# Hand-guided overhead arm for assembly screwdrivers

**Who needs it and why**
- Fitters at assembly benches hold the screwdriver's weight and its twist all shift, and sometimes miss a screw.
- They need a three-axis linear gantry, moved by hand, that hangs over the bench. It carries the tool upright, takes the twist, and tells the screwdriver's controller where the tool is.

**Targets**
- Working space: at least 600 mm wide, 330 mm deep and 780 mm high.
- Tool: 1.3 kg. It stays at the height where it is let go.
- Tool torque: 15 N m about the upright axis, anywhere in the space.
- Moves by a light push at the tool (about 10 N), up to 1 m/s level, and may be run against its ends.
- Reports the tool's position on each axis within 1 mm.
- Arm without tool: 9 kg at most.
- Room swept by all moving parts: 1,100 mm wide and 700 mm deep, with 1,100 mm free above the frame.
- It works above a person: no single failure may drop anything heavy.

**Must fit**
- Workstation frame: two level 30 mm square profile members, M6 slot nuts, set any distance apart. Members may be 15 mm out of level.
- Tool holder (existing): two M5 screws 15 mm apart with a 5 x 5 mm key between them, up to 60 mm across.
- Controller: one four-pole M8 plug with 24 V and RS-485.

**Setting**
- Indoor assembly hall, with dust and chips.
- 200 arms a year.
- Middle price class: cost counts, but not above smooth running.

## Design

## A push that comes from 0.9 m below

With the tool right down, the operator pushes about 880 mm below the beam. A sliding shoe of length L, pushed h below, jams when its friction exceeds L / 2h. For a 95 mm shoe that is 95 / (2 x 877) = 0.054, and plastic on anodised aluminium is well above it. So both level axes must roll. The upright one rolls too, because the tool follows its screw down while its torque presses on the guide. With rollers 50 mm apart the limit is 0.029, which ball-bearing rollers keep.

The other loads:
- Column 1.35 kg and tool 1.3 kg: 2.65 kg, or 26 N to be balanced.
- Saddle 2.15 kg with column and tool: 47 N on the beam.
- Everything that moves in depth: about 7.3 kg, or 3.7 J at 1 m/s.
- 15 N m of torque, which each axis in turn passes to the frame.

## Choosing the layout

| Question | Option | Outcome |
|---|---|---|
| Guides | 15 mm ball rails on extrusions | 2.81 m x 1.4 kg/m = 3.9 kg of rail; breaks the 9 kg limit |
| | Plain plastic shoes | Jam, as above |
| | **Rollers on 6 mm shafts held in the extrusion** | 5.6 m of shaft, 1.25 kg |
| Height | Telescope | Saves headroom that we have; a second guide adds play and mass |
| | **One column that slides whole** | Top rises about 940 mm above the frame |
| Weight | Counterweight | Adds 2.65 kg to what the hand moves |
| | Balancer fixed to the frame | Its rope pulls sideways as the tool travels |
| | **Spring balancer on the saddle** | 0.8 kg, always near the column |

Two side rails carry a beam, the beam carries a saddle, and the column slides through the saddle. Rail lengths follow from the strokes. The beam is 692 + 95 (carriage) + 16 (buffers) = 803 mm. The side rails are 500 mm for 376 mm of travel, and the column is 1,005 mm for 885 mm.

## One slim rail section

All rails are 25 x 15 mm. The beam stands with its 25 mm upright and sags under 1 mm with 47 N at mid-span. Shafts sit 19 mm apart in the edges. They are laid into open seats and the lips are rolled down on them, so no long bore is needed.

Side rails and beam have a T-slot in the back for brackets and troughs. The column needs no slot nuts. Its slot is a plain channel 4 mm deep, which leaves 7.0 mm of metal between slot and shaft seat where the T-slot would leave 3.0 mm.

The slim section has a price, given in the check.

## Twist over 19 mm

On the beam, 15 N m acts over rollers 50 mm apart: 300 N a pair, 150 N a roller. The column is worse, because the torque is about its own length: 15 / 0.019 = 790 N a side, along the rollers' axes.

The grooves bear at 30 degrees and the force acts 14 mm from the roller's axis. On a 16 mm ball circle the equivalent static load is Fa x (1.73 + 2 x 14/16 + 0.76) = 4.24 Fa. The roller is rated 2.3 kN.

- Two rollers a side: 395 N each, 1.67 kN, safety 1.4. That is under the 1.5 wanted for shocks.
- Three rollers a side: 263 N each, 1.12 kN, safety 2.1. The lowest pair may take 40% of the torque, which leaves about 1.7.

So the column's carriage has six rollers and the others four. Eccentric studs with 0.5 mm of throw take out the play. Both middle studs are eccentric, so that no bore error leaves a roller idle. Oiled felts at both ends of every carriage wipe the shafts.

## Floating the tool

The balancer is bought: 1.5 to 3 kg, with 1.6 m of rope. It hangs from an upright on the centre plate. Its hook goes to the foot, the one place on the column that stays below the rope outlet over the whole stroke. At the top, the rope's stop ball is about 16 mm short of the outlet.

The tool's axis lies 32 mm in front of the centre plate, so a 60 mm holder rises past it.

## Reading three axes without a lead on the column

Magnetic tapes lie on the right rail, beam and column. Read heads sit inside the carriages' end covers and resolve 0.1 mm. Distance-coded marks give the position after 20 mm of travel at most. The X and Z heads both ride on the saddle, so the column carries no wire.

Three 2.5 mm leads run in two energy chains of 20 mm bend radius, eight lead diameters. The chains lie on their sides in troughs behind the beam and outside the right rail. A board in a small box counts the signals and answers over RS-485. It draws 40 mA at 24 V, about 1 W.

## Pieces, materials and processes for 200 a year

| Pieces | Material | Process and what it asks |
|---|---|---|
| Side rails, beam, column | aluminium 6063-T6 | Extruded, sawn, drilled; constant section, open shaft seats |
| Carriage bodies (4) | aluminium 6063-T6 | One extrusion, milled for four or six studs; a second, wider one once beam and column are changed |
| Guide shafts (8) | hardened shaft steel | Bought ground, sawn |
| Brackets, stops, connectors, centre plate, foot, covers | aluminium 6061-T6 | Milled; no moulds to pay for |
| Upright | aluminium 7075-T6 | Milled |
| Post | aluminium 6061-T6 | Turned |
| Roller studs (18) | alloy steel 42CrMo4 | Turned |
| Felts (16) | felt | Die-cut; flat, one shape for both sides |
| Troughs, lead carrier, chain driver | galvanised steel DX51D | Laser-cut, and bent except for the flat lead carrier; one thickness each |
| Junction box, lid | PA12 | Printed in nylon powder |
| Circuit board | FR4 | Etched and populated |
| Rollers, balancer, tapes, heads, energy chains and their ends, buffers, fasteners | – | Bought |

## Building and setting it

1. Roll the shafts into the rails and stick on the tapes. Fit rollers, felts, heads and covers to the carriages.
2. Join the X and Z carriages by the centre plate and slide them on the beam.
3. Fit the end carriages with their connectors, then the beam's trough and chain driver.
4. Slide in the side rails, then fit the side trough, brackets and stops.
5. Feed in the column. Set the outer eccentrics, then the middle pair. Fit cap and foot.
6. Hang the balancer, fix its tether and hook its rope to the foot.
7. Lay in the chains and leads, level the arm, and set the balancer with the tool on.

Holes in the centre plate let an 8 mm socket reach the locknuts of the saddle's eccentrics in service, those of the beam's carriage with the column up and the tool off. Take the tool off only with the column at the top: the balancer is set for 2.65 kg and would pull the bare column up.

## Check against the brief

- **Working space:** met, 692 x 376 x 885 mm where 600 x 330 x 780 mm is asked.
- **1.3 kg, stays where left:** 2.65 kg is inside the balancer's range; evenness over the stroke is to be tested.
- **15 N m:** missed while the hand pushes too. With the torque alone the rollers hold, with an estimated safety of 1.7 at the worst pair. A 10 N push across the beam at the lowered foot, at the same moment, adds 8.8 N m to about 2.2 N m from the saddle's overhang. A beam roller then takes 11 N m / 19 mm / 2 + 150 N = 440 N, and its safety falls to about 1.2, under the 1.5 wanted. Beam and column need shafts 35 mm apart: 11 N m / 0.035 m / 2 + 150 N = 307 N, safety 1.8, which leaves room for more overhang. Their carriages and the centre plate must widen with them. With the column right down it winds up by about 5 degrees (15 N m x 873 mm / (26 GPa x 5,400 mm⁴)). How that feels is to be tested.
- **10 N push, 1 m/s, end blows:** to be tested. All three axes end on rubber. In depth the blow is a likely miss: a lowered tool swings on when the beam stops. At 10 N per 20 mm it pulls with about 1 m/s x √(500 N/m x 1.3 kg) = 25 N. A beam roller then takes (25 N x 0.877 m + 2.2 N m) / 0.019 m / 2 = 635 N, or 2.7 kN against its 2.3 kN. Softer end stops and the wider shafts must be worked out for this first, together with the stiffer section named below, which raises the pull.
- **Position within 1 mm:** missed under side load. The scales resolve 0.1 mm, but 10 N at the lowered foot twists the beam and moves the foot by over 20 mm, which they do not see. The saddle's overhang also leans the column by some millimetres at mid-beam; this repeats, so taught positions could absorb it, but whether the controller can work with them is still to be asked of the buyer. A stiffer section would cost mass, but beam and column need one: a closed box, to be worked out for 1 mm at this push together with the rollers' own give, which is still to be measured. The balancer has room for 0.35 kg more column.
- **9 kg:** met as drawn, about 8 kg. Whether the changes named here stay within the last 1 kg is still to be worked out.
- **Swept room:** met, about 990 x 600 mm of the 1,100 x 700 mm, and about 960 mm of the 1,100 mm above the frame with the rails levelled fully up. The balancer passes some 31 mm above the left frame member, so nothing may stand on it there. An upright 15 mm shorter would leave only some 16 mm and could crush fingers, for which ISO 13854 asks 25 mm.
- **No single failure drops anything:** missed. A tether holds the balancer, and it is ordered with a catch against spring breakage, still to be tested. A parted rope or hook lets column and tool fall up to 885 mm onto the lower stop. That is 26 N x 0.885 m = 23 J, which the stop is not proven to hold, so rope and hook need regular inspection. A catch on the saddle, apart from rope and balancer, must grip the column when it runs away: down, or up with 13 N if the tool comes off low. Its grip and trip speed have to be worked out and tested, and it may take up to 885 - 780 = 105 mm of the stroke.
- **Frame:** met. M6 slot nuts, and 22 mm of levelling for the 15 mm asked. Only low button-head screws clear the carriages, by 1.2 mm.
- **Holder and plug:** met. A 60 mm holder passes the centre plate with only 2 mm to spare, and a square one passes the plate's blanking plugs with 1.2 mm.
- **Dust and chips:** not shown. Felts wipe the shafts and the rollers are shielded, but the troughs are open above; running with chips in them is to be tested.
- **Price class:** not costed; made and bought pieces must be priced before release.

The model that follows still has the slim rails, and no catch. I hold back its release for both: the catch guards people, and with these rails rollers and position fall short.

design.py (build123d, millimetres) builds the pieces and their assembly, and ends with product, the parts list, where each made piece names the folder of its shop programs. Part 1 of 2:

FILE: design.py
"""A hand-guided overhead arm that carries a screwdriver."""
from functools import cache
from math import atan2, cos, degrees, pi, radians, sin, sqrt, tan

from build123d import *


# ---- Axes: strokes, and where each carriage stands
X_STROKE, Y_STROKE, Z_STROKE = 692, 376, 885
X_AT, Y_AT, Z_AT = 2, 17, 440  # from the middle, from the middle, above the lower end
Z_CAR = (9, 76)  # the Z carriage, right of and above the X carriage

# ---- Rail section; x across, z from the slotted back
SIDE_L, COLUMN_L = 500, 1005  # the column ends 5 above its cap, so that the cap's screw can't tear out
RAIL_W, RAIL_H, RAIL_FLANGE, RAIL_NECK = 25, 15, 3, 22
SHAFT_D, SHAFT_X, SHAFT_Z, SHAFT_GRIP = 6, 9.5, 10.5, 0.06  # h6, 60 HRC; the rail's lips are rolled down on them
SEAT_W, BEAD_W, BEAD_H = 6.1, 1, 0.7  # the open seats and their lips' beads, as extruded
SLOT_W, SLOT_LIP, SLOT_ROOM, SLOT_DEPTH = 6.2, 2, 10, 6.8  # slot 6, for M5 slot nuts
CHANNEL_DEPTH, CHANNEL_R = 4, 2  # the column's slot is a plain channel, which leaves solid metal under the shafts' seats
NUT_L, NUT_W, NUT_TOP, NUT_FOOT = 10, 9.6, 0.7, 5.7
DIE_R = 0.4
TAPE_W, TAPE_T, TAPE_END, Z_TAPE_END = 10, 1.4, 5, 10
TONGUE_W, TONGUE_H = 6.1, 1.5

# ---- Carriage, in the rail's frame
CAR_L, CAR_W, CAR_LOW, CAR_TOP, CAR_R = 95, 75, 2, 28, 2
WIPER_T, WIPER_ROOM, POCKET_R, CORNER_R, NOTCH_FLOOR = 10, 5, 1.5, 2, 23
BODY_L = CAR_L - 2 * WIPER_T
CAR_SLOT, CAR_NUT, CAR_DOWEL = 23.5, 12, 20
DOWEL_PRESS, DOWEL_SLIP = 3.98, 4.05  # holes for 4 m6 dowels
LIP_X, LIP_TOP, BAY_X, BAY_TOP, TAPE_WAY = 13.3, 4.2, 36.2, 16.5, 17.4  # the bay is 1.3 higher than a roller
ROLLER_D, ROLLER_BORE, ROLLER_HUB, ROLLER_B, ROLLER_A, ROLLER_SHIELD = 24, 8, 13, 11, 14, 19  # LFR50/8-6
ROLLER_X, ROLLER_Y, THROW = SHAFT_X + ROLLER_A, 25, 0.5
GROOVE_R, GROOVE_ANGLE = 3.4, 30  # a pointed arch, which bears on its flanks
ROLLER_PRESS = 0.04  # the eccentrics take up the studs' play and press the rollers on the shafts; drawn as an overlap
WASHER_T, SUPPORT_D, SUPPORT_T, SUPPORT_SEAT = 1, 12, 1.2, 12.5  # ISO 7089 M5; DIN 988 S 6 x 12, in a spot face
ROLLER_PAD = SHAFT_Z + ROLLER_B / 2 + SUPPORT_T
STUD_STEP = ROLLER_PAD - SUPPORT_T - 0.3  # short of the support washer, so that the locknut clamps the inner ring
STUD_HEAD, STUD_SHANK, STUD_NECK, STUD_D, STUD_TIP, STUD_THREAD, STUD_PLAY, LEAD_IN = 12, 6, 19.9, 5, 27.2, 6, 0.02, 0.4
LOCKNUT_HEX, LOCKNUT_H = 3.2, 5  # DIN 985 M5; nut and stud end below the mounting face, clear of what is bolted on it
NUT_BORE, NUT_SEAT, DRIVER_SLOT, DRIVER_DEPTH = 13, 20.5, 1.6, 1.2
WIPER_SCREW, WIPER_HOLE, WIPER_ARCH = (11, 24.5), 9, 17
FELT_X, FELT_LAP, FELT_CORNER, FELT_PRESS = 21, 1, 2, 0.4  # the cut corner passes the rail's flange
FELT_LOW, FELT_TOP = LIP_TOP - FELT_LAP, BAY_TOP + FELT_LAP  # the carriage's end face laps each felt, and keeps it off the roller
HEAD_W, HEAD_GAP, HEAD_LEDGE, HEAD_TOP = 14, 0.4, 18.3, 26.5
LEAD_D, LEAD_WAY = 2.5, 3

# ---- Brackets, stops, beam connectors, foot
BRACKET_W, BRACKET_T, BRACKET_LOW, BRACKET_TOP, BRACKET_Y = 35, 6, -10, 55, 216.5
BRACKET_PITCH, BRACKET_HOLE, BRACKET_SLOT = 20, 46, 22  # frame holes and levelling slots
BRACKET_SEAT, BRACKET_SINK = 11, 2.5  # for ISO 7380 M6 heads, which the carriage passes when the rail is levelled upward
STOP_W, STOP_T, STOP_SPAN, STOP_SEAT = 12, 7, 38, 1
BUSH_D, BUSH_CORE, BUSH_H = 12, 7, 8
LOCK_D, LOCK_DEPTH = 5.3, 11  # the stops' screws enter the rail, so that these can't slide off
BUFFER_D, BUFFER_H, BUFFER_STUD, BUFFER_Z = 10, 8, 6, 22
STOP_Y = (Y_STROKE + CAR_L + BUSH_D) / 2
CAP_Y = BUFFER_H + CAR_L + Z_STROKE + BUSH_D / 2
BEAM_L = X_STROKE + CAR_L + 2 * BUFFER_H
BEAM_AHEAD = 29  # the beam's back, in front of the side carriages' middle
GUSSET_X, GUSSET_Y, GUSSET_T, GUSSET_TAB, GUSSET_WAY = 31, 52, 6, 28, 13
GUSSET_SCREWS = (10, 24)  # tapped through the beam's core
RAIL_X = BEAM_L / 2 + GUSSET_T + CAR_TOP
FOOT_H, FOOT_T, FOOT_CHAMFER, SOLE_T, SOLE_FULL = 42, 10, 3, 12, 13
RAIL_Z = Z_STROKE - Z_AT + CAR_L / 2 + BUFFER_H + SOLE_T + CAR_SLOT - Z_CAR[1]
FOOT_SCREWS, FOOT_SINK = (11, 33), 5  # tapped through the column's core; 15 N m pull on each with 600 N
HOLDER_HOLE, HOLDER_DEPTH = (7.5, -4), 12  # the tool's axis lies 32 before the centre plate, so that a holder 60 across rises past it
KEYWAY_W, KEYWAY_H = 5, 3  # DIN 6885, for the tool holder's 5 x 5 key, which carries the 15 N m
EYE_Y, EYE_OUT, EYE_R, EYE_WIRE, EYE_COLLAR, EYE_STUD, EYE_HOLE = -3.5, 7, 4.25, 2.5, 8, 8, 11  # the eye bolt for the balancer's hook

# ---- Centre plate; x right, y up from the beam's centre
PLATE_W, PLATE_T, PLATE_SINK = 90, 10, 5.5
PLATE_TOP = Z_CAR[1] + CAR_L / 2
ACCESS_D, MID_ACCESS_D = 13, 12.4  # an 8 mm socket (DIN 3124) reaches the eccentrics' locknuts
UPRIGHT_X, UPRIGHT_W, UPRIGHT_T, UPRIGHT_LOW, UPRIGHT_TOP = -37, 16, 8, 94, 239
UPRIGHT_SCREWS, POST_Y, POST_D, POST_L, POST_TAPER = (101, 116), 230, 12, 31, (2, 22)  # the balancer passes 31 above the frame's member, which spares fingers
TETHER_AT, TETHER_L, TETHER_T = (-22, 106), 16, 1.5

# ---- Balancer, a bought unit; z along its shaft, forward from the case's joint
TILT, CASE_R, CASE_WALL, CASE_DRAFT, CASE_BLEND, COVER_EDGE = 10, 54, 3, 3, 2, 3
LUG, LUG_R, LUG_FLANK, LUG_T, LUG_SEAT = 46, 8, 39, 7.6, 6
OUTLET_X, OUTLET_END, OUTLET_T, OUTLET_SCREW = 44, -61, 8, (52, -45)
GUIDE_D, GUIDE_BORE, GUIDE_L, NOSE_D, NOSE_L = 8, 4.5, 10, 16, 7
COVER_FACE, BOWL_BACK, HOUSING_BACK = 20, -35, -42  # the case's depth
TETHER_BOSS, BOSS_D, BOSS_HOLE = (5, -29), 10, 8
KNOB_D, KNOB_NOSE, KNOB_H, KNOB_RIM, KNOB_CROWN, KNOB_DISH, KNOB_FLOOR = 48, 32, 18, 5, 18, 22, 11
FLUTES, FLUTE_D, FLUTE_DEPTH = 8, 10, 2
SPINDLE_D, SPINDLE_FLATS, ARBOR_D, ARBOR_SLOT, ARBOR_ROOT = 8, 10, 16, 2, 5.5
DRUM_BACK, DRUM_FRONT, DRUM_TAPER, BARREL_R, BARREL_WALL, BARREL_FLOOR, HOOK_WINDOW = -9, 8, 0.5, 32, 1.5, -28, (6, 14)
STRIP_W, STRIP_T, SPIRAL_TURNS = 18, 0.5, 24
ROPE_D, ROPE_PITCH, ROPE_GAP, BALL_D, CLAMP_D, CLAMP_L, FERRULE_D, FERRULE_NECK, FERRULE_L = 2, 2.5, 1, 20, 9, 6, 8, 2.6, 16
HOOK_L, HOOK_WIRE, HOOK_R, HOOK_TOP_R, HOOK_THROAT = 40, 3, 6, 3.5, 12

# ---- Energy chains, their troughs and the junction box
CHAIN_H, CHAIN_W, CHAIN_ROOM, CHAIN_PITCH, CHAIN_R = 8, 13.7, (5, 10), 10, 20  # they lie on their sides and bend the leads at 8 diameters
CHAIN_LANE, CHAIN_LIFT, Y_LINKS, X_LINKS, Y_CHAIN_AT, X_CHAIN_AT = 6.5, 0.5, 26, 42, 31, -1
END_L, END_FLANGE, END_T, END_HOLE_X, END_PITCH = 12, 17, 5, 10.5, 6
TROUGH_W, TROUGH_T, TROUGH_BACK, TROUGH_LIP, TROUGH_R = 2 * (CHAIN_LANE + CHAIN_R), 1.2, 7, 9, 3
TROUGH_X, TROUGH_X_DROP, TROUGH_X_SCREWS, TROUGH_X_CLIPS = 734, 21, (-330, -60, 330), (-60, -345)
TROUGH_Y, TROUGH_Y_DROP, TROUGH_Y_SCREWS = 376, 24, (-170, -20, 170)
CARRIER_T, CARRIER_W, CARRIER_STEM, CARRIER_DROP, CARRIER_OUT = 2, 14, 8, 35, 62
DRIVER_W, DRIVER_TOP, DRIVER_ARM, DRIVER_LEG, DRIVER_TOE, DRIVER_SCREW = 20, 56, 40, 8, 22, (5, 50)
BOX_L, BOX_W, BOX_H, BOX_WALL, BOX_POST, LID_T, BOX_AT = 132, 23, 14, 1.5, 5.6, 1.5, (14.5, 129)
BOARD_L, BOARD_W, BOARD_T, BOARD_Y, BOARD_HOLES = 98, 19, 1.6, -5, (-44, 45)
LID_SCREWS, BOX_ENTRY = ((7.5, -62), (-7.5, 48)), -4.5
CLIP_W, CLIP_L, CLIP_T, PLATE_CLIP = 13, 8, 0.6, (19, 78)
SOCKETS, SOCKET_W, WIRE_PADS, WIRE_PITCH = ((-4.7, -31), (-4.7, -18), (4.7, -22)), 7, 38, 3.6

CLEAR = {3: 3.4, 4: 4.5, 5: 5.5, 6: 6.6}  # ISO 273, medium
LOW = (Align.CENTER, Align.CENTER, Align.MIN)
HIGH = (Align.CENTER, Align.CENTER, Align.MAX)


def both_sides(half):
    """A half outline and its mirror image across x = 0."""
    return [*half, *[(-x, y) for x, y in reversed(half) if x]]


def outline(points, radius=0):
    with BuildSketch(mode=Mode.PRIVATE) as sketch:
        with BuildLine():
            Polyline(*points, close=True)
        make_face()
        if radius:
            fillet(sketch.vertices(), radius)
    return sketch.sketch


def patch(x0, x1, y0, y1, radius=0):
    return outline([(x0, y0), (x1, y0), (x1, y1), (x0, y1)], radius)


def blended(points):
    """An outline from (x, y, corner radius) rows."""
    edge = outline([p[:2] for p in points])
    with BuildSketch(mode=Mode.PRIVATE) as sketch:
        add(edge)
        for x, y, corner in points:
            if corner:
                fillet(sketch.vertices().sort_by_distance((x, y, 0))[0], corner)
    return sketch.sketch


def turned(points):
    """A half section (radius, z) turned about z."""
    with BuildPart(mode=Mode.PRIVATE) as part:
        revolve(Plane.XZ * outline(points), Axis.Z)
    return part.part


def ring(bore, outside, z0, z1):
    return turned([(bore / 2, z0), (outside / 2, z0), (outside / 2, z1), (bore / 2, z1)])


def polar(r, angle):
    return r * cos(radians(angle)), r * sin(radians(angle))


def t_slot(x, face, way):
    """The corners of a T-slot that opens in a face, from left to right."""
    half = [(SLOT_ROOM / 2, SLOT_DEPTH), (SLOT_ROOM / 2, SLOT_LIP), (SLOT_W / 2, SLOT_LIP), (SLOT_W / 2, 0)]
    return [(x + u, face + way * v) for u, v in [*[(-u, v) for u, v in reversed(half)], *half]]


# ================================================================ rails
@cache
def rail_section(rolled=True, channel=False):
    """It is extruded with open seats. The shafts are laid in, and the beads are rolled down to close the lips on them."""
    neck, step = RAIL_NECK / 2, (RAIL_W - RAIL_NECK) / 2
    outside = both_sides([(RAIL_W / 2, 0), (RAIL_W / 2, RAIL_FLANGE), (neck, RAIL_FLANGE + step), (neck, RAIL_H)])
    if channel:
        edge = blended([(x, z, CHANNEL_R if z else DIE_R) for x, z in both_sides([(-SLOT_W / 2, 0), (-SLOT_W / 2, CHANNEL_DEPTH)])] + [(x, z, DIE_R) for x, z in outside])
    else:
        edge = outline([*t_slot(0, 0, 1), *outside], DIE_R)
    with BuildSketch(mode=Mode.PRIVATE) as section:
        add(edge)
        for side in (1, -1):
            with Locations(Pos(side * SHAFT_X, SHAFT_Z) * Rot(0, 0, 90 - 90 * side)):
                if rolled:
                    Circle((SHAFT_D - SHAFT_GRIP) / 2, mode=Mode.SUBTRACT)
                else:
                    Rectangle(neck + BEAD_H - SHAFT_X, SEAT_W + 2 * BEAD_W, align=(Align.MIN, Align.CENTER))
                    Rectangle(SEAT_W, SEAT_W, align=(Align.MIN, Align.CENTER), mode=Mode.SUBTRACT)
                    Circle(SEAT_W / 2, mode=Mode.SUBTRACT)
    return section.sketch


# Each rail's holes: place along it, diameter, depth from its back. Those of 5 are tapped M5
SIDE_HOLES = [(s * STOP_Y, LOCK_D, LOCK_DEPTH) for s in (-1, 1)]
BEAM_HOLES = [(s * (BEAM_L / 2 - y), 5, RAIL_H) for s in (1, -1) for y in GUSSET_SCREWS]
COLUMN_HOLES = [(y - COLUMN_L / 2, 5, RAIL_H) for y in (*FOOT_SCREWS, CAP_Y)]


def rail(length, holes, rolled=True, channel=False):
    with BuildPart() as part:
        extrude(Plane.XZ * rail_section(rolled, channel), length / 2, both=True)
        for y, d, depth in holes:
            with Locations(Plane((0, y, 0), z_dir=(0, 0, -1))):
                Hole(d / 2, depth)
    return part.part


def guide_shaft(length):
    with BuildPart() as part:
        with BuildSketch(Plane.XZ):
            Circle(SHAFT_D / 2)
        extrude(amount=length / 2, both=True)
    return part.part


def make_side_rail():
    return rail(SIDE_L, SIDE_HOLES)


def make_cross_beam():
    return rail(BEAM_L, BEAM_HOLES)


def make_column():
    return rail(COLUMN_L, COLUMN_HOLES, channel=True)


def make_side_shaft():
    return guide_shaft(SIDE_L)


def make_beam_shaft():
    return guide_shaft(BEAM_L)


def make_column_shaft():
    return guide_shaft(COLUMN_L)


TAPES = {"Y": SIDE_L - 2 * TAPE_END, "X": BEAM_L - 2 * TAPE_END, "Z": Z_STROKE + 2 * Z_TAPE_END}


def make_tape(length):
    with BuildPart() as part:
        with Locations((0, 0, RAIL_H)):
            Box(TAPE_W, length, TAPE_T, align=LOW)
    return part.part


# ================================================================ carriages
ROLLERS = [(sx * ROLLER_X, sy * ROLLER_Y) for sy in (1, -1) for sx in (1, -1)]
STUDS = [(x, y if x > 0 else y - THROW * y / ROLLER_Y) for x, y in ROLLERS]  # the eccentrics stand at half throw, on the -x side
# The Z carriage takes the tool's torque on a third pair. Both its studs are eccentric, and are set after the outer ones so that all six rollers bear
MID_STUDS = both_sides([(ROLLER_X, 0)])


@cache
def carriage_section():
    top = [*t_slot(-CAR_SLOT, CAR_TOP, -1), *t_slot(CAR_SLOT, CAR_TOP, -1)]
    way = TAPE_W / 2 + 1
    below = both_sides([(CAR_W / 2, CAR_TOP), (CAR_W / 2, CAR_LOW), (LIP_X, CAR_LOW), (LIP_X, LIP_TOP), (BAY_X, LIP_TOP), (BAY_X, BAY_TOP),
                        (way + TAPE_WAY - BAY_TOP, BAY_TOP), (way, TAPE_WAY)])
    edge = outline([*top, *below])
    with BuildSketch(mode=Mode.PRIVATE) as section:
        add(edge)
        fillet([v for v in section.vertices() if abs(v.X) < CAR_W / 2 - 1], DIE_R)
        fillet([v for v in section.vertices() if abs(v.X) > CAR_W / 2 - 1], CAR_R)
    return section.sketch


def carriage_body(studs):
    with BuildPart() as part:
        extrude(Plane.XZ * carriage_section(), BODY_L / 2, both=True)
        with Locations(*studs):
            Cylinder(SUPPORT_SEAT / 2, ROLLER_PAD, align=LOW, mode=Mode.SUBTRACT)  # its floor sets the roller's height
            with Locations((0, 0, CAR_TOP)):
                CounterBoreHole(STUD_SHANK / 2, NUT_BORE / 2, CAR_TOP - NUT_SEAT)
        with Locations((0, CAR_DOWEL, CAR_TOP), (0, -CAR_DOWEL, CAR_TOP)):
            Hole(DOWEL_SLIP / 2)
        for side in (1, -1):
            with Locations(*[Plane((sx * WIPER_SCREW[0], side * BODY_L / 2, WIPER_SCREW[1]), z_dir=(0, side, 0)) for sx in (1, -1)]):
                Hole(3 / 2, WIPER_HOLE)
    return part.part


def make_carriage_body():
    return carriage_body(STUDS)


def make_z_carriage_body():
    return carriage_body(STUDS + MID_STUDS)


def stud(throw):
    """The locknut draws the head against the inner ring, and this against the support washer."""
    seat, shank, tip, shoulder = ROLLER_BORE / 2 - 0.005, (STUD_SHANK - STUD_PLAY) / 2, STUD_D / 2, SHAFT_Z - ROLLER_B / 2
    with BuildPart() as part:
        add(ring(0, STUD_HEAD, CAR_LOW, shoulder))
        chamfer(part.edges().filter_by(GeomType.CIRCLE).sort_by(Axis.Z)[-1], 0.3)
        with Locations((throw, 0)):
            add(turned([(0, shoulder), (seat, shoulder), (seat, STUD_STEP - LEAD_IN), (seat - LEAD_IN, STUD_STEP), (0, STUD_STEP)]))
        add(turned([(0, STUD_STEP), (shank, STUD_STEP), (shank, STUD_NECK - LEAD_IN), (tip, STUD_NECK), (tip, STUD_TIP - 0.5), (tip - 0.5, STUD_TIP), (0, STUD_TIP)]))
        with Locations((0, 0, CAR_LOW)):
            Box(STUD_HEAD, DRIVER_SLOT, DRIVER_DEPTH, align=LOW, mode=Mode.SUBTRACT)
    return part.part


def make_concentric_stud():
    return stud(0)


def make_eccentric_stud():
    return stud(THROW)


def make_roller_hub():
    return ring(ROLLER_BORE, ROLLER_HUB, -ROLLER_B / 2, ROLLER_B / 2)


def make_roller():
    half, (back, aside) = ROLLER_B / 2, polar(GROOVE_R - SHAFT_D / 2 + ROLLER_PRESS, GROOVE_ANGLE)
    with BuildPart() as part:
        with BuildSketch(Plane.XZ):
            with Locations((ROLLER_A + back, aside)):
                upper = Circle(GROOVE_R, mode=Mode.PRIVATE)
            add(patch(ROLLER_HUB / 2 + 0.03, ROLLER_SHIELD / 2, 0.5 - half, half - 0.5))
            add(patch(ROLLER_SHIELD / 2, ROLLER_D / 2, -half, half))
            add(upper & Pos(0, -2 * aside) * upper, mode=Mode.SUBTRACT)
        revolve(axis=Axis.Z)
    return part.part


NOTCH = (CAR_SLOT - SLOT_W / 2, CAR_SLOT + SLOT_W / 2)
WIPER_EDGE = both_sides([(LIP_X, WIPER_ARCH), (LIP_X, CAR_LOW), (CAR_W / 2, CAR_LOW), (CAR_W / 2, CAR_TOP),
                         (NOTCH[1], CAR_TOP), (NOTCH[1], NOTCH_FLOOR), (NOTCH[0], NOTCH_FLOOR), (NOTCH[0], CAR_TOP)])
FELT_POCKETS = [(*sorted((s * (LIP_X - 2 * POCKET_R), s * FELT_X)), FELT_LOW, FELT_TOP) for s in (1, -1)]
HEAD_POCKET = (-HEAD_W / 2 - 0.1, HEAD_W / 2 + 0.1, HEAD_LEDGE, HEAD_TOP)
HEAD_WINDOW = (-TAPE_W / 2 - 0.6, TAPE_W / 2 + 0.6, RAIL_H, HEAD_TOP)
LEAD_Y = HEAD_LEDGE + LEAD_WAY / 2


def wiper_outline():
    edge = outline(WIPER_EDGE)
    with BuildSketch(mode=Mode.PRIVATE) as plan:
        add(edge)
        fillet([v for v in plan.vertices() if abs(v.X) > CAR_W / 2 - 1], CAR_R)
        fillet([v for v in plan.vertices() if abs(v.X) < CAR_W / 2 - 1 and CAR_LOW + 1 < v.Y < CAR_TOP - 1], CORNER_R)
    return plan.sketch


def make_wiper_cover():
    """x across, y as the rail's z, z outward. It lies solid on the carriage's end and takes the stops' blows.
    It holds two felts; one on each axis also holds a read head with its lead."""
    with BuildPart() as part:
        extrude(wiper_outline(), WIPER_T, dir=(0, 0, 1))
        for pocket in (*FELT_POCKETS, HEAD_POCKET, HEAD_WINDOW):
            extrude(patch(*pocket, POCKET_R), WIPER_ROOM, mode=Mode.SUBTRACT)
        extrude(patch(0, CAR_W, HEAD_LEDGE, HEAD_LEDGE + LEAD_WAY), LEAD_WAY, mode=Mode.SUBTRACT)
        with Locations(*both_sides([WIPER_SCREW])):
            Hole(CLEAR[3] / 2)
    return part.part


def make_felt():
    inner = RAIL_NECK / 2 + 0.5
    blank = blended([(inner, FELT_LOW + FELT_CORNER, 0.5), (inner + FELT_CORNER, FELT_LOW, 0.5), (FELT_X, FELT_LOW, POCKET_R), (FELT_X, FELT_TOP, POCKET_R), (inner, FELT_TOP, 0.5)])
    with BuildPart() as part:
        extrude(blank, WIPER_ROOM)
        with Locations((SHAFT_X, SHAFT_Z)):
            Hole(SHAFT_D / 2 - FELT_PRESS)
    return part.part


def make_read_head():
    with BuildPart() as part:
        extrude(patch(-HEAD_W / 2, HEAD_W / 2, HEAD_LEDGE + 0.05, HEAD_TOP - 0.05, POCKET_R), WIPER_ROOM - 0.1)
        extrude(patch(-TAPE_W / 2, TAPE_W / 2, RAIL_H + TAPE_T + HEAD_GAP, LEAD_Y, 0.3), WIPER_ROOM - 0.1)
    return part.part


# ================================================================ brackets, stops and plates
def make_hanging_bracket():
    """In the rail's frame: x up, its face on the rail's back."""
    with BuildPart() as part:
        extrude(patch(BRACKET_LOW, BRACKET_TOP, -BRACKET_W / 2, BRACKET_W / 2, 3), -BRACKET_T)
        with BuildSketch():
            with Locations(*[(BRACKET_SLOT / 2, s * BRACKET_PITCH / 2) for s in (1, -1)]):
                SlotCenterToCenter(BRACKET_SLOT, CLEAR[5])
        extrude(amount=-BRACKET_T, mode=Mode.SUBTRACT)
        with Locations(*[(BRACKET_HOLE, s * BRACKET_PITCH / 2) for s in (1, -1)]):
            CounterBoreHole(CLEAR[6] / 2, BRACKET_SEAT / 2, BRACKET_SINK)  # M6, into slot nuts of the workstation's frame
    return part.part


def make_end_stop():
    with BuildPart() as part:
        with BuildSketch(Plane.XY.offset(STOP_SEAT)):
            SlotCenterToCenter(STOP_SPAN, STOP_W)
        extrude(amount=-STOP_T)
        Box(RAIL_W + 0.3, 2 * STOP_W, STOP_SEAT, align=LOW, mode=Mode.SUBTRACT)  # straddles the rail, and so can't turn
        Hole(CLEAR[5] / 2)
        with Locations(*both_sides([(STOP_SPAN / 2, 0)])):
            Hole(5 / 2)
    return part.part


GUSSET = [(GUSSET_T, -GUSSET_TAB), (GUSSET_T, GUSSET_Y), (-2, GUSSET_Y), (-GUSSET_X, GUSSET_T + 2), (-GUSSET_X, 0), (0, 0), (0, -GUSSET_TAB)]
GUSSET_RELIEF, GUSSET_TONGUE = 7, 2 * CAR_NUT - NUT_L - 2
RELIEF_AT = polar(GUSSET_RELIEF / 2 - 0.1, 205)  # leaves the buffer's tab nearly its full thickness


def make_beam_connector():
    """The beam's end lies in the corner at the origin; +x is the side carriage."""
    with BuildPart() as part:
        extrude(outline(GUSSET), RAIL_W / 2, both=True)
        with Locations(RELIEF_AT):
            Hole(GUSSET_RELIEF / 2)
        extrude(Plane.XZ.offset(-GUSSET_T) * patch(-2 * GUSSET_X, 0, -GUSSET_WAY / 2, GUSSET_WAY / 2, 6), GUSSET_Y, dir=(0, 1, 0), mode=Mode.SUBTRACT)
        extrude(Plane.YZ * patch(GUSSET_T, 2 * GUSSET_Y, -GUSSET_WAY / 2, GUSSET_WAY / 2, 5), GUSSET_X, dir=(-1, 0, 0), mode=Mode.SUBTRACT)
        with BuildSketch(Plane.YZ.offset(GUSSET_T)):
            with Locations((BEAM_AHEAD, 0)):
                SlotOverall(GUSSET_TONGUE, TONGUE_W)
        extrude(amount=TONGUE_H)
        with Locations(Plane.YZ.offset(GUSSET_T)):
            with Locations((BEAM_AHEAD - CAR_NUT, 0), (BEAM_AHEAD + CAR_NUT, 0)):
                Hole(CLEAR[5] / 2, GUSSET_T)
            with Locations((-BUFFER_Z, 0)):
                Hole(4 / 2, GUSSET_T)
        with Locations(*[Plane((-x, GUSSET_T, 0), z_dir=(0, 1, 0)) for x in GUSSET_SCREWS]):
            Hole(CLEAR[5] / 2, GUSSET_T)
    return part.part


X_SCREWS = [(sx * CAR_NUT, sy * CAR_SLOT) for sx in (1, -1) for sy in (1, -1)]
Z_SCREWS = [(Z_CAR[0] + y, Z_CAR[1] + x) for x, y in X_SCREWS]
X_DOWELS = [(s * CAR_DOWEL, 0) for s in (1, -1)]
Z_DOWELS = [(Z_CAR[0], Z_CAR[1] + s * CAR_DOWEL) for s in (1, -1)]
X_ACCESS = [(y, x) for x, y in STUDS[1::2]]
Z_ACCESS = [(Z_CAR[0] - x, Z_CAR[1] + y) for x, y in STUDS[1::2]]
MID_ACCESS = [(Z_CAR[0] - x, Z_CAR[1] + y) for x, y in MID_STUDS]
DRIVER_X = X_CHAIN_AT + END_L / 2
DRIVER_SCREWS = [(DRIVER_X + x, y) for x, y in both_sides([DRIVER_SCREW])]


def make_centre_plate():
    with BuildPart() as part:
        extrude(patch(-PLATE_W / 2, PLATE_W / 2, -CAR_W / 2, PLATE_TOP, 2), PLATE_T)
        with Locations(*[Pos(x, y, PLATE_T) for x, y in X_SCREWS], *[Pos(x, y) * Rot(180, 0, 0) for x, y in Z_SCREWS]):
            CounterBoreHole(CLEAR[5] / 2, 10 / 2, PLATE_SINK)
        with Locations(*X_DOWELS, *Z_DOWELS):
            Hole(DOWEL_PRESS / 2)
        with Locations(*X_ACCESS, *Z_ACCESS):
            Hole(ACCESS_D / 2)
        with Locations(*MID_ACCESS):
            Hole(MID_ACCESS_D / 2)
        with Locations(*DRIVER_SCREWS, TETHER_AT):
            Hole(4 / 2)
        with Locations(*[(UPRIGHT_X, y) for y in UPRIGHT_SCREWS]):
            Hole(5 / 2)
    return part.part


def make_upright():
    with BuildPart() as part:
        extrude(patch(UPRIGHT_LOW, UPRIGHT_TOP, -UPRIGHT_W / 2, UPRIGHT_W / 2, 1), UPRIGHT_T)
        with Locations(*[(x, 0) for x in UPRIGHT_SCREWS]):
            Hole(CLEAR[5] / 2)
        with Locations((POST_Y, 0)):
            Hole(6 / 2)
    return part.part


def make_post():
    with BuildPart() as part:
        add(turned([(0, 0), (UPRIGHT_W / 2, 0), (UPRIGHT_W / 2, POST_TAPER[0]), (POST_D / 2, POST_TAPER[1]), (POST_D / 2, POST_L), (0, POST_L)]))
        chamfer(part.faces().filter_by(Plane.XY).edges(), 0.3)
        Hole(CLEAR[6] / 2)
    return part.part


FOOT_TONGUE = FOOT_SCREWS[1] - FOOT_SCREWS[0] - CLEAR[5] - 2.5
SOLE = both_sides([(RAIL_W / 2, -FOOT_T), (RAIL_W / 2, SOLE_FULL), (BUFFER_D / 2 - 1, BUFFER_Z + BUFFER_D / 2)])
LEG = both_sides([(RAIL_W / 2, -SOLE_T), (RAIL_W / 2, FOOT_H - FOOT_CHAMFER), (RAIL_W / 2 - FOOT_CHAMFER, FOOT_H)])


def make_foot():
    """In the column's frame at its lower end: a leg keyed into the slot, a sole for the tool holder, a heel for the buffer."""
    with BuildPart() as part:
        extrude(Plane.XZ * outline(SOLE), SOLE_T)
        extrude(outline(LEG), -FOOT_T)
        with BuildSketch():
            with Locations((0, sum(FOOT_SCREWS) / 2)):
                SlotOverall(FOOT_TONGUE, TONGUE_W, rotation=90)
        extrude(amount=TONGUE_H)
        with Locations(*[Pos(0, y, -FOOT_T) * Rot(180, 0, 0) for y in FOOT_SCREWS]):
            CounterBoreHole(CLEAR[5] / 2, 10 / 2, FOOT_SINK)
        with Locations(Pos(0, EYE_Y, -FOOT_T) * Rot(180, 0, 0)):
            Hole(4 / 2, EYE_HOLE)
        with Locations(Plane.XZ.offset(SOLE_T)):
            Box(KEYWAY_W, 2 * FOOT_H, KEYWAY_H, align=HIGH, mode=Mode.SUBTRACT)
            with Locations(*both_sides([HOLDER_HOLE])):
                Hole(5 / 2, HOLDER_DEPTH)  # two M5 for the tool holder, which is sold apart
            with Locations((0, BUFFER_Z)):
                Hole(4 / 2, SOLE_T)
    return part.part


# ================================================================ balancer
# It is bought whole. Its bearings, its self-locking adjuster and the catch that latches the drum if the spring breaks are left out
HANG_LUG, SCREW_LUGS = (LUG, LUG), [(-LUG, LUG), (-LUG, -LUG)]
HANG_SEAT, SCREW_SEAT = 12.5, 9
STRIP_MID = (BARREL_FLOOR + DRUM_BACK) / 2


def case_half(way, outside, inside):
    """Drawn along way * z from the sections of its bowl: three lugs, the rope's outlet and the shaft's bore."""
    root, tip = 0.65 * CASE_R, LUG * sqrt(2) + LUG_R / sin(radians(LUG_FLANK))
    web = (tip - root) * tan(radians(LUG_FLANK))
    lug = blended([(root, -web, 0), (tip, 0, LUG_R), (root, web, 0)])
    outlet = outline([(OUTLET_X - 10, OUTLET_END), (OUTLET_X + 10, OUTLET_END), (OUTLET_SCREW[0] + 7, OUTLET_SCREW[1]), (CASE_R - 3, -4), (OUTLET_X - 10, -4)], 3)
    with BuildPart(mode=Mode.PRIVATE) as part:
        revolve(Plane.XZ * blended(outside), Axis.Z)
        for plan, height in (*[(Rot(0, 0, angle) * lug, LUG_T) for angle in (45, 135, 225)], (outlet, OUTLET_T)):
            extrude(plan.face() if way > 0 else -plan.face(), height, taper=CASE_DRAFT)
        fillet([e for e in part.edges().filter_by(GeomType.CIRCLE) if e.radius > CASE_R - 1 and LUG_SEAT < way * e.center().Z < OUTLET_T + 0.1], CASE_BLEND)
        revolve(Plane.XZ * blended(inside), Axis.Z, mode=Mode.SUBTRACT)
        Hole(SPINDLE_D / 2 + 0.05)
        with Locations(Plane((OUTLET_X, OUTLET_END, 0), z_dir=(0, 1, 0))):
            Cylinder(GUIDE_D / 2, -OUTLET_END, align=LOW, mode=Mode.SUBTRACT)
        with Locations(Plane((*HANG_LUG, way * LUG_T), z_dir=(0, 0, way))):
            CounterBoreHole(CLEAR[6] / 2, HANG_SEAT / 2, LUG_T - LUG_SEAT)
    return part.part


def make_balancer_housing():
    r, floor = CASE_R - CASE_WALL, BOWL_BACK + CASE_WALL
    half = case_half(-1, [(0, 0, 0), (CASE_R, 0, 0), (CASE_R - 0.5, -13.5, 8), (39, BOWL_BACK, 6), (20, BOWL_BACK, 3), (15, HOUSING_BACK, 3), (0, HOUSING_BACK, 0)],
                     [(0, 0, 0), (r, 0, 0), (r - 0.5, -12.5, 4), (37, floor, 3), (0, floor, 0)])
    with BuildPart() as part:
        add(half)
        with Locations((*TETHER_BOSS, HOUSING_BACK)):
            Cylinder(BOSS_D / 2, BOWL_BACK - HOUSING_BACK + 1, align=LOW)
            Hole(4 / 2, BOSS_HOLE)
        with Locations(*SCREW_LUGS, OUTLET_SCREW):
            Hole(4 / 2)
    return part.part


def make_balancer_cover():
    r, roof = CASE_R - CASE_WALL, COVER_FACE - CASE_WALL
    half = case_half(1, [(0, 0, 0), (CASE_R, 0, 0), (CASE_R - 0.7, COVER_FACE, COVER_EDGE), (0, COVER_FACE, 0)], [(0, 0, 0), (r, 0, 0), (r - 0.6, roof, 1), (0, roof, 0)])
    with BuildPart() as part:
        add(half)
        with Locations(*[(x, y, LUG_T) for x, y in SCREW_LUGS]):
            CounterBoreHole(CLEAR[4] / 2, SCREW_SEAT / 2, LUG_T - LUG_SEAT)
        with Locations(OUTLET_SCREW):
            Hole(CLEAR[4] / 2)
    return part.part


def rope_radius(z):
    """It grows as the rope pays out, in step with the spring's torque."""
    return OUTLET_X - DRUM_TAPER * z


def make_drum():
    """A cone for the rope, and the shut barrel of the spring."""
    bore, out, base, under = SPINDLE_D / 2 + 0.05, BARREL_R + BARREL_WALL, BARREL_FLOOR - BARREL_WALL, 0.6 * ROPE_D
    with BuildPart() as part:
        add(turned([(bore, DRUM_FRONT), (rope_radius(DRUM_FRONT) - under, DRUM_FRONT), (rope_radius(DRUM_BACK) - under, DRUM_BACK), (out, DRUM_BACK), (out, base),
                    (bore, base), (bore, BARREL_FLOOR), (BARREL_R, BARREL_FLOOR), (BARREL_R, DRUM_BACK), (bore, DRUM_BACK)]))
        with BuildSketch(Plane.YZ.offset(BARREL_R - 1)):
            with Locations((0, STRIP_MID)):
                SlotOverall(HOOK_WINDOW[1], HOOK_WINDOW[0], rotation=90)
        extrude(amount=BARREL_WALL + 1, mode=Mode.SUBTRACT)
    return part.part


def make_spiral_spring():
    """Half circles that grow clockwise. The inner end is bent into the arbor's slot, the outer one out through the barrel's window."""
    inner, outer, t = ARBOR_D / 2 + STRIP_T, BARREL_R - STRIP_T, STRIP_T / 2
    step = (outer - inner) / SPIRAL_TURNS / 2
    ends = [(inner + k * step) * (-1) ** k for k in range(2 * SPIRAL_TURNS + 1)]
    slot, window = ARBOR_SLOT / 2, HOOK_WINDOW[0] / 2
    with BuildPart() as part:
        with BuildSketch(Plane.XY.offset(STRIP_MID)):
            with BuildLine():
                for side in (t, -t):
                    for k, (a, b) in enumerate(zip(ends, ends[1:])):
                        CenterArc(((a + b) / 2, 0), abs(b - a) / 2 + side, -180 * (k % 2), -180)
                for r in (inner, outer):
                    Line((r - t, 0), (r + t, 0))
            make_face()
            add(patch(ARBOR_ROOT, inner, -slot, -slot + STRIP_T))
        extrude(amount=STRIP_W / 2, both=True)
        tail = patch(outer - t, BARREL_R + BARREL_WALL + 1, window - STRIP_T, window)
        extrude(Plane.XY.offset(STRIP_MID) * tail, (HOOK_WINDOW[1] - HOOK_WINDOW[0]) / 2, both=True)
    return part.part


def make_drum_shaft():
    with BuildPart() as part:
        add(ring(0, SPINDLE_D, HOUSING_BACK, COVER_FACE + KNOB_FLOOR))
        add(ring(0, ARBOR_D, BARREL_FLOOR + 0.1, DRUM_BACK - 0.1))
        extrude(patch(ARBOR_ROOT, ARBOR_D, -ARBOR_SLOT / 2, ARBOR_SLOT / 2), BARREL_FLOOR, mode=Mode.SUBTRACT)
        with BuildSketch(Plane.XY.offset(COVER_FACE + KNOB_FLOOR)):
            RegularPolygon(SPINDLE_FLATS / 2, 6, major_radius=False)
        extrude(amount=4)
    return part.part


def make_knob():
    """It sets the pull, and stays where it is let go."""
    with BuildPart() as part:
        with BuildSketch(Plane.XZ):
            with BuildLine():
                Polyline((KNOB_NOSE / 2, KNOB_H), (KNOB_DISH / 2 + 1, KNOB_H), (KNOB_DISH / 2, KNOB_H - 1), (KNOB_DISH / 2, KNOB_FLOOR),
                         (SPINDLE_D / 2, KNOB_FLOOR), (SPINDLE_D / 2, 0), (KNOB_D / 2, 0), (KNOB_D / 2, KNOB_RIM))
                RadiusArc((KNOB_NOSE / 2, KNOB_H), (KNOB_D / 2, KNOB_RIM), KNOB_CROWN)
            make_face()
        revolve(axis=Axis.Z)
        with PolarLocations((KNOB_D + FLUTE_D) / 2 - FLUTE_DEPTH, FLUTES, 180 / FLUTES):
            Hole(FLUTE_D / 2)
    return part.part


def make_rope_guide():
    """z up the rope, from the outlet's end."""
    with BuildPart() as part:
        add(ring(GUIDE_BORE, NOSE_D, -NOSE_L, 0))
        fillet(part.edges().group_by(Axis.Z)[0], 2)
        add(ring(GUIDE_BORE, GUIDE_D, 0, GUIDE_L))
    return part.part


def make_rope_ball():
    """It rides on the rope above its clamp, and meets the guide if the hook is let go."""
    with BuildPart() as part:
        Sphere(BALL_D / 2)
        Hole(ROPE_D / 2)
    return part.part


def make_rope_clamp():
    with BuildPart() as part:
        add(ring(ROPE_D, CLAMP_D, 0, CLAMP_L))
        chamfer(part.edges().filter_by(GeomType.CIRCLE).group_by(SortBy.RADIUS)[-1], 0.5)
    return part.part


def make_tether_eye():
    """A swaged eye that lies on z = 0; its wire leaves along +y."""
    with BuildPart() as part:
        Cylinder(4.15, TETHER_T, align=LOW)
        extrude(patch(-1.5, 1.5, 0, TETHER_L / 2), TETHER_T)
        with BuildSketch(Plane.XZ.offset(-TETHER_L)):
            with Locations((0, 2.1)):
                Circle(2)
        extrude(amount=TETHER_L - 5.5)
        Hole(4.3 / 2)
    return part.part


def make_rope_eye():
    """An eye bolt, z out of the foot's face."""
    with BuildPart() as part:
        Cylinder(4 / 2, EYE_STUD, align=HIGH)
        add(turned([(0, 0), (EYE_COLLAR / 2, 0), (EYE_COLLAR / 2, 1), (EYE_WIRE / 2 + 0.5, EYE_OUT - EYE_R), (0, EYE_OUT - EYE_R)]))
        with Locations((0, 0, EYE_OUT)):
            Torus(EYE_R, EYE_WIRE / 2, rotation=(0, 90, 0))
    return part.part


HOOK_LEAN = degrees((HOOK_R - HOOK_TOP_R) / (HOOK_L - HOOK_R - HOOK_TOP_R))
HOOK_TIP = Vector(0, HOOK_R) + polar(HOOK_R, HOOK_LEAN)
HOOK_NECK = Vector(0, HOOK_L - HOOK_TOP_R) + polar(HOOK_TOP_R, HOOK_LEAN)
HOOK_SIDE = (HOOK_NECK - HOOK_TIP).normalized()


def make_hook():
    """A pear-shaped snap hook; the wire's lowest point is the origin, y up."""
    with BuildPart() as part:
        with BuildLine() as path:
            side = Line(HOOK_TIP + HOOK_SIDE * HOOK_THROAT, HOOK_NECK)
            top = ThreePointArc(HOOK_NECK, (0, HOOK_L), (-HOOK_NECK.X, HOOK_NECK.Y))
            back = Line(top @ 1, (-HOOK_TIP.X, HOOK_TIP.Y))
            ThreePointArc(back @ 1, (0, 0), HOOK_TIP)
        with BuildSketch(Plane(side @ 0, z_dir=HOOK_SIDE)):
            Circle(HOOK_WIRE / 2)
        sweep(path=path.wire())
        add(make_hook_gate(), mode=Mode.SUBTRACT)
    return part.part


def make_hook_gate():
    with BuildPart() as part:
        with BuildSketch(Plane(HOOK_TIP, z_dir=HOOK_SIDE)):
            Circle(HOOK_WIRE / 4)
        extrude(amount=HOOK_THROAT + 4)
    return part.part


def make_ferrule():
    """The rope's end: an eye round the hook's wire at the origin, and a swaged sleeve along +y."""
    with BuildPart() as part:
        Cylinder(HOOK_WIRE / 2 + 1.8, 1.6, rotation=(0, 90, 0))
        with BuildSketch(Plane.XZ.offset(-FERRULE_NECK)):
            Circle(FERRULE_D / 2)
        extrude(amount=-FERRULE_L)
        chamfer(part.edges().group_by(Axis.Y)[-1], 2)
        with Locations(Plane.ZX.offset(FERRULE_NECK + FERRULE_L)):
            Hole(ROPE_D / 2, FERRULE_L / 2)
        Cylinder(HOOK_WIRE / 2 + 0.15, 2, rotation=(0, 90, 0), mode=Mode.SUBTRACT)
    return part.part


# ================================================================ energy chains, troughs, junction box
# Chains 0 and 1: Y and X. A chain's frame is at its fixed end, on the trough's floor; it leaves along +y and loops toward -x
Y_FLOOR, X_FLOOR = TROUGH_T - TROUGH_Y_DROP, TROUGH_T - TROUGH_X_DROP
CHAIN_IN_TROUGH = [Pos(CHAIN_LANE, Y_CHAIN_AT, Y_FLOOR) * Rot(0, 0, 180), Pos(CHAIN_LANE + 2 * CHAIN_R, -X_CHAIN_AT, X_FLOOR)]
CHAIN_TIP = [Y_CHAIN_AT - (Y_AT + CAR_L / 2 - END_L), -X_AT]
CHAIN_BEND = [(links * CHAIN_PITCH - pi * CHAIN_R + tip) / 2 for links, tip in zip((Y_LINKS, X_LINKS), CHAIN_TIP)]
END_HOLES = [(-END_HOLE_X, (s * END_PITCH - END_L) / 2) for s in (1, -1)]
END_FACE_HOLES = [(s * END_PITCH / 2 - END_HOLE_X, END_T / 2) for s in (1, -1)]


def make_chain_end():
    """The chain joins it at y = 0. Its flange takes screws from the side or from the mouth's end; the leads are tied in the mouth."""
    with BuildPart() as part:
        extrude(patch(-CHAIN_H / 2, CHAIN_H / 2, -END_L, 0), CHAIN_W)
        extrude(patch(-END_FLANGE, 0, -END_L, 0), END_T)
        with Locations((0, -END_L / 2, CHAIN_W / 2)):
            Box(CHAIN_ROOM[0], END_L, CHAIN_ROOM[1], mode=Mode.SUBTRACT)
        with Locations(*END_HOLES):
            Hole(1.7 / 2)
        with Locations(Plane.XZ.offset(END_L)):
            with Locations(*END_FACE_HOLES):
                Hole(1.7 / 2, END_L / 2)
    return part.part


def trough(length, drop, screws, floor_holes):
    """x out from the rail's back, y along it, z up from its centre."""
    t, floor = TROUGH_T, TROUGH_T / 2 - drop
    with BuildPart() as part:
        with BuildSketch(Plane.XZ):
            with BuildLine():
                FilletPolyline((t / 2, TROUGH_BACK), (t / 2, floor), (TROUGH_W - t / 2, floor), (TROUGH_W - t / 2, TROUGH_LIP - drop), radius=1.5 * t)
            trace(line_width=t)
        extrude(amount=length / 2, both=True)
        fillet([e for e in part.edges().filter_by(Axis.X) if e.center().Z > floor + TROUGH_R], TROUGH_R)
        with Locations(*[Plane((t, y, 0), z_dir=(1, 0, 0)) for y in screws]):
            Hole(CLEAR[5] / 2, t)
        with Locations(*[(x, y, floor) for x, y in floor_holes]):
            Hole(2.4 / 2, t)
    return part.part


CHAIN_HOLES = [[tuple((at * Pos(x, y)).position)[:2] for x, y in END_HOLES] for at in CHAIN_IN_TROUGH]
SIDE_TROUGH_SIZES = (TROUGH_Y, TROUGH_Y_DROP, TROUGH_Y_SCREWS, [*CHAIN_HOLES[0], *[(BOX_AT[0] + x, BOX_AT[1] + y) for x, y in LID_SCREWS]])
BEAM_TROUGH_SIZES = (TROUGH_X, TROUGH_X_DROP, TROUGH_X_SCREWS, CHAIN_HOLES[1])


def make_beam_trough():
    return trough(*BEAM_TROUGH_SIZES)


def make_side_trough():
    return trough(*SIDE_TROUGH_SIZES)


CARRIER_LUG = (-Y_FLOOR - CHAIN_LIFT - CHAIN_W, -CHAIN_LANE - 2 * CHAIN_R)  # the top of the chain's end, over its middle


def make_lead_carrier():
    """In a wiper cover's frame. It takes the leads under the right rail and its trough, and draws the Y chain by a lug that reaches in over the lip."""
    half, top, (lug_x, lug_y) = CARRIER_W / 2, -WIPER_SCREW[0] - 5, CARRIER_LUG
    inner, outer = (WIPER_SCREW[1] + s * CARRIER_STEM / 2 for s in (1, -1))
    low, high, near, far = CARRIER_DROP + half, CARRIER_DROP - half, half - CARRIER_OUT, -half - CARRIER_OUT
    arm, toe, mouth, tip = lug_x - 1, lug_x + END_T + 1.5, lug_y + CHAIN_H / 2 - 0.5, lug_y + END_FLANGE
    edge = outline([(top, inner), (top, outer), (high, outer), (high, near), (arm, near), (arm, mouth), (toe, mouth), (toe, tip),
                    (arm - CARRIER_STEM, tip), (arm - CARRIER_STEM, near - 3), (toe, far), (low, far), (low, inner)], 2)
    with BuildPart() as part:
        extrude(edge, CARRIER_T)
        with Locations(*both_sides([WIPER_SCREW])):
            Hole(CLEAR[3] / 2)
        with Locations(*[(lug_x + z, lug_y - x) for x, z in END_FACE_HOLES]):
            Hole(2.4 / 2)
    return part.part


DRIVER_FOOT = X_FLOOR + CHAIN_LIFT + CHAIN_W


def make_chain_driver():
    """x out from the beam's back, z up from its centre. It reaches from the centre plate over the X carriage, and draws the X chain."""
    t = CARRIER_T
    back, foot = t / 2 - CAR_TOP, DRIVER_FOOT + t / 2
    with BuildPart() as part:
        with BuildSketch(Plane.XZ):
            with BuildLine():
                FilletPolyline((back, DRIVER_TOP), (back, DRIVER_ARM), (DRIVER_LEG, DRIVER_ARM), (DRIVER_LEG, foot), (DRIVER_TOE, foot), radius=1.5 * t)
            trace(line_width=t)
        extrude(amount=DRIVER_W / 2, both=True)
        with Locations(*[Plane((back, y, z), z_dir=(1, 0, 0)) for y, z in both_sides([DRIVER_SCREW])]):
            Hole(CLEAR[4] / 2, t)
        with Locations(*[(CHAIN_LANE + END_HOLE_X, s * END_PITCH / 2, foot) for s in (1, -1)]):
            Hole(2.4 / 2, t)
    return part.part

def make_lead_clip():
    """Stuck down on z = 0; three leads pass side by side along y."""
    with BuildPart() as part:
        Box(CLIP_W, CLIP_L, CLIP_T + LEAD_D + 1.2, align=LOW)
        with Locations((0, 0, CLIP_T)):
            Box(CLIP_W - 3.5, CLIP_L, LEAD_D + 0.2, align=LOW, mode=Mode.SUBTRACT)
    return part.part


PLUG_Z, ENTRY_H = 7.6, LEAD_D - 0.4
ENTRY_Z = BOX_H - ENTRY_H / 2


def make_junction_box():
    with BuildPart() as part:
        with BuildSketch():
            RectangleRounded(BOX_W, BOX_L, 3)
        extrude(amount=BOX_H)
        with BuildSketch(Plane.XY.offset(BOX_WALL)):
            RectangleRounded(BOX_W - 2 * BOX_WALL, BOX_L - 2 * BOX_WALL, 3 - BOX_WALL)
            with Locations(*LID_SCREWS):
                RectangleRounded(6.5, 6.5, 1, mode=Mode.SUBTRACT)
        extrude(amount=BOX_H, mode=Mode.SUBTRACT)
        with Locations(*[(0, BOARD_Y + y) for y in BOARD_HOLES]):
            Cylinder(2.6, BOX_POST, align=LOW)
            Hole(1.7 / 2)
        with Locations(*LID_SCREWS):
            Hole(1.7 / 2)
        with Locations((BOX_ENTRY, -BOX_L / 2, BOX_H)):
            Box(2 * LEAD_WAY + LEAD_D + 0.2, 2 * BOX_WALL, ENTRY_H, align=HIGH, mode=Mode.SUBTRACT)  # the lid grips the leads here
        with Locations(Plane((0, BOX_L / 2, PLUG_Z), z_dir=(0, 1, 0))):
            Hole(8.2 / 2, BOX_WALL)  # M8 panel plug, IEC 61076-2-104
    return part.part


def make_box_lid():
    with BuildPart() as part:
        with BuildSketch():
            RectangleRounded(BOX_W, BOX_L, 3)
        extrude(amount=LID_T)
        with Locations((0, BOARD_Y + 15)):
            Box(BOX_W - 2 * BOX_WALL - 0.5, 60, 1, align=HIGH)  # locates the lid
        with Locations(*LID_SCREWS):
            Hole(2.4 / 2)
    return part.part


def make_board():
    with BuildPart() as part:
        Box(BOARD_W, BOARD_L, BOARD_T, align=LOW)
        with Locations(*[(0, y) for y in BOARD_HOLES]):
            Hole(2.7 / 2)
    return part.part


def make_lead_socket():
    with BuildPart() as part:
        Box(SOCKET_W, 4.2, 2.9, align=LOW)
        with Locations((0, -0.6, 0.4)):
            Box(SOCKET_W - 1, 3, 2.1, align=LOW, mode=Mode.SUBTRACT)
    return part.part


def make_lead_plug():
    with BuildPart() as part:
        with Locations((0, -0.6, 0.4)):
            Box(SOCKET_W - 0.96, 3, 2.1, align=LOW)  # friction lock
        with Locations((0, -3.1, 0.1)):
            Box(SOCKET_W, 2, 2.8, align=LOW)
    return part.part


def make_panel_plug():
    with BuildPart() as part:
        add(ring(0, 8, -7, 11))
        with BuildSketch():
            RegularPolygon(5, 6, major_radius=False)
        extrude(amount=2.5)
        with BuildSketch(Plane.XY.offset(11)):
            Circle(2.9)
            with PolarLocations(1.6, 4, 45):
                Circle(0.5, mode=Mode.SUBTRACT)
        extrude(amount=-6, mode=Mode.SUBTRACT)
    return part.part


# ================================================================ standard parts
def make_screw(name):
    """ISO4762 or ISO7380; the origin is under the head."""
    d, length = map(float, name.split(" M")[1].split("x"))
    shank = [(0, -length), (d / 2 - 0.12 * d, -length), (d / 2, 0.12 * d - length), (d / 2, 0)]
    if name.startswith("ISO4762"):
        (head, key), high = {3: (5.5, 2.5), 4: (7, 3), 5: (8.5, 4), 6: (10, 5)}[d], d
        crown = [(head / 2, 0), (head / 2, 0.9 * high), (0.45 * head, high)]
    else:
        head, high, key = 1.9 * d, 0.55 * d, {3: 2, 4: 2.5, 5: 3}[d]
        crown = [(head / 2, 0), (head / 2, 0.15 * high), (0.45 * head, 0.4 * high), (0.22 * head, high)]
    with BuildPart() as part:
        add(turned([*shank, *crown, (0, high)]))
        with BuildSketch(Plane.XY.offset(high)):
            RegularPolygon(key / 2, 6, major_radius=False)
        extrude(amount=-0.55 * high, mode=Mode.SUBTRACT)
    return part.part


def make_tapping_screw(length):
    return turned([(0, -length), (0.2, -length), (1.1, 1.8 - length), (1.1, 0), (2.1, 0), (2.1, 1), (1.4, 1.8), (0, 1.8)])


def make_nut(d, flats, high, collar=0):
    with BuildPart() as part:
        with BuildSketch():
            RegularPolygon(flats / 2, 6, major_radius=False)
        extrude(amount=high)
        if collar:
            Cylinder(flats / 2 - 0.3, collar, align=LOW)
        Hole(d / 2)
    return part.part


def make_slot_nut():
    """z into the slot from its face, y along it."""
    with BuildPart() as part:
        nose = SLOT_W / 2 - 0.1
        extrude(Plane.XZ * outline(both_sides([(nose, NUT_TOP), (nose, SLOT_LIP), (NUT_W / 2, SLOT_LIP), (NUT_W / 2, NUT_FOOT)])), NUT_L / 2, both=True)
        chamfer([e for e in part.edges().filter_by(Axis.Y) if abs(e.center().X) > nose + 1], 0.3)
        Hole(5 / 2)
    return part.part


def make_dowel(d, length):
    with BuildPart() as part:
        Cylinder(d / 2, length, align=LOW)
        chamfer(part.edges().filter_by(GeomType.CIRCLE), d / 10)
    return part.part


def make_stop_bush():
    """Rubber bonded on a steel pin, whose shoulder seats on the stop bar."""
    with BuildPart() as part:
        Cylinder(BUSH_CORE / 2, BUSH_H, align=LOW)
        Cylinder(5 / 2, STOP_T, align=HIGH)
        add(ring(BUSH_CORE, BUSH_D, 0.5, BUSH_H))
        fillet(part.edges().filter_by(GeomType.CIRCLE).group_by(SortBy.RADIUS)[-1], 1)
        with BuildSketch(Plane.XY.offset(BUSH_H)):
            RegularPolygon(3 / 2, 6, major_radius=False)
        extrude(amount=-3, mode=Mode.SUBTRACT)
    return part.part


def make_blanking_plug():
    with BuildPart() as part:
        add(ring(0, ACCESS_D + 2, 0, 0.8))
        add(ring(ACCESS_D - 3, ACCESS_D - 0.2, -6, 0))
        for z in (-2.5, -4.5):
            add(ring(ACCESS_D - 3, ACCESS_D + 0.6, z, z + 0.8))
    return part.part


def make_buffer():
    with BuildPart() as part:
        Cylinder(BUFFER_D / 2, BUFFER_H, align=LOW)
        fillet(part.edges().sort_by(Axis.Z)[-1], 1)
        Cylinder(4 / 2, BUFFER_STUD, align=HIGH)
    return part.part


# ================================================================ places
def frame(origin, x, z):
    return Plane(origin, x_dir=x, z_dir=z).location


def spot(place, x=0, y=0, z=0):
    return [round(v, 3) for v in (place * Pos(x, y, z)).position]


def way(place, x=0, y=0, z=0):
    return [round(a - b, 4) for a, b in zip((place * Pos(x, y, z)).position, place.position)]


FLIP = Rot(180, 0, 0)
LEFT = frame((-RAIL_X, 0, RAIL_Z), (0, 0, 1), (1, 0, 0))
RIGHT = frame((RAIL_X, 0, RAIL_Z), (0, 0, 1), (-1, 0, 0))
BEAM_Y, BEAM_Z = Y_AT - BEAM_AHEAD, RAIL_Z - CAR_SLOT
BEAM = frame((0, BEAM_Y, BEAM_Z), (0, 0, 1), (0, -1, 0))
PLATE = frame((X_AT, BEAM_Y - CAR_TOP, BEAM_Z), (1, 0, 0), (0, -1, 0))
LIFT = frame(spot(PLATE, *Z_CAR, PLATE_T + CAR_TOP), (-1, 0, 0), (0, 1, 0))
CARS = [LEFT * Pos(0, -Y_AT), RIGHT * Pos(0, Y_AT), BEAM * Pos(0, -X_AT), LIFT]
FOOT = LIFT * Pos(0, Z_AT - Z_STROKE - CAR_L / 2 - BUFFER_H)
COLUMN, CAP = FOOT * Pos(0, COLUMN_L / 2), FOOT * Pos(0, CAP_Y)
Z_TAPE = FOOT * Pos(0, BUFFER_H + CAR_L - WIPER_T + (WIPER_ROOM + Z_STROKE) / 2)
CAR_BODIES = [*[car * Rot(0, 0, 180) for car in CARS[:2]], *CARS[2:]]  # the side carriages' eccentrics lie above the beam connectors
WIPERS = [car * frame((0, s * BODY_L / 2, 0), (-s, 0, 0), (0, s, 0)) for car in CARS for s in (1, -1)]
READING = (2, 5, 6)  # the wiper covers with the Y, X and Z heads
BRACKETS = [side * Pos(0, s * BRACKET_Y) for side in (LEFT, RIGHT) for s in (1, -1)]
STOPS = [side * Pos(0, s * STOP_Y) for side in (LEFT, RIGHT) for s in (1, -1)]
BUSHES = [at * Pos(s * STOP_SPAN / 2, 0, STOP_SEAT) for at in (*STOPS, CAP) for s in (1, -1)]
CONNECTORS = [frame((s * BEAM_L / 2, BEAM_Y, BEAM_Z), (s, 0, 0), (0, 0, s)) for s in (-1, 1)]
OUTER_STUD_AT = [car * Pos(x, y) * Rot(0, 0, 90 if y > 0 else -90) for car in CAR_BODIES for x, y in STUDS]
MID_STUD_AT = [LIFT * Pos(x, y) * Rot(0, 0, -90) for x, y in MID_STUDS]
STUD_AT = [*OUTER_STUD_AT, *MID_STUD_AT]
ROLLER_AT = [*[car * Pos(x, y, SHAFT_Z) for car in CAR_BODIES for x, y in ROLLERS], *[LIFT * Pos(x, y - THROW, SHAFT_Z) for x, y in MID_STUDS]]

SIDE_TROUGH = Pos(RAIL_X, 0, RAIL_Z)
BEAM_TROUGH = Pos(0, BEAM_Y, BEAM_Z) * Rot(0, 0, 90)
CARRIER = WIPERS[READING[0]] * Pos(0, 0, WIPER_T)
DRIVER = BEAM_TROUGH * Pos(0, -X_AT - DRIVER_X)
CHAINS = [trough_at * at for trough_at, at in zip((SIDE_TROUGH, BEAM_TROUGH), CHAIN_IN_TROUGH)]
DRAWN_ENDS = [at * Pos(-2 * CHAIN_R, tip, CHAIN_W + CHAIN_LIFT) * Rot(0, 180, 0) for at, tip in zip(CHAINS, CHAIN_TIP)]
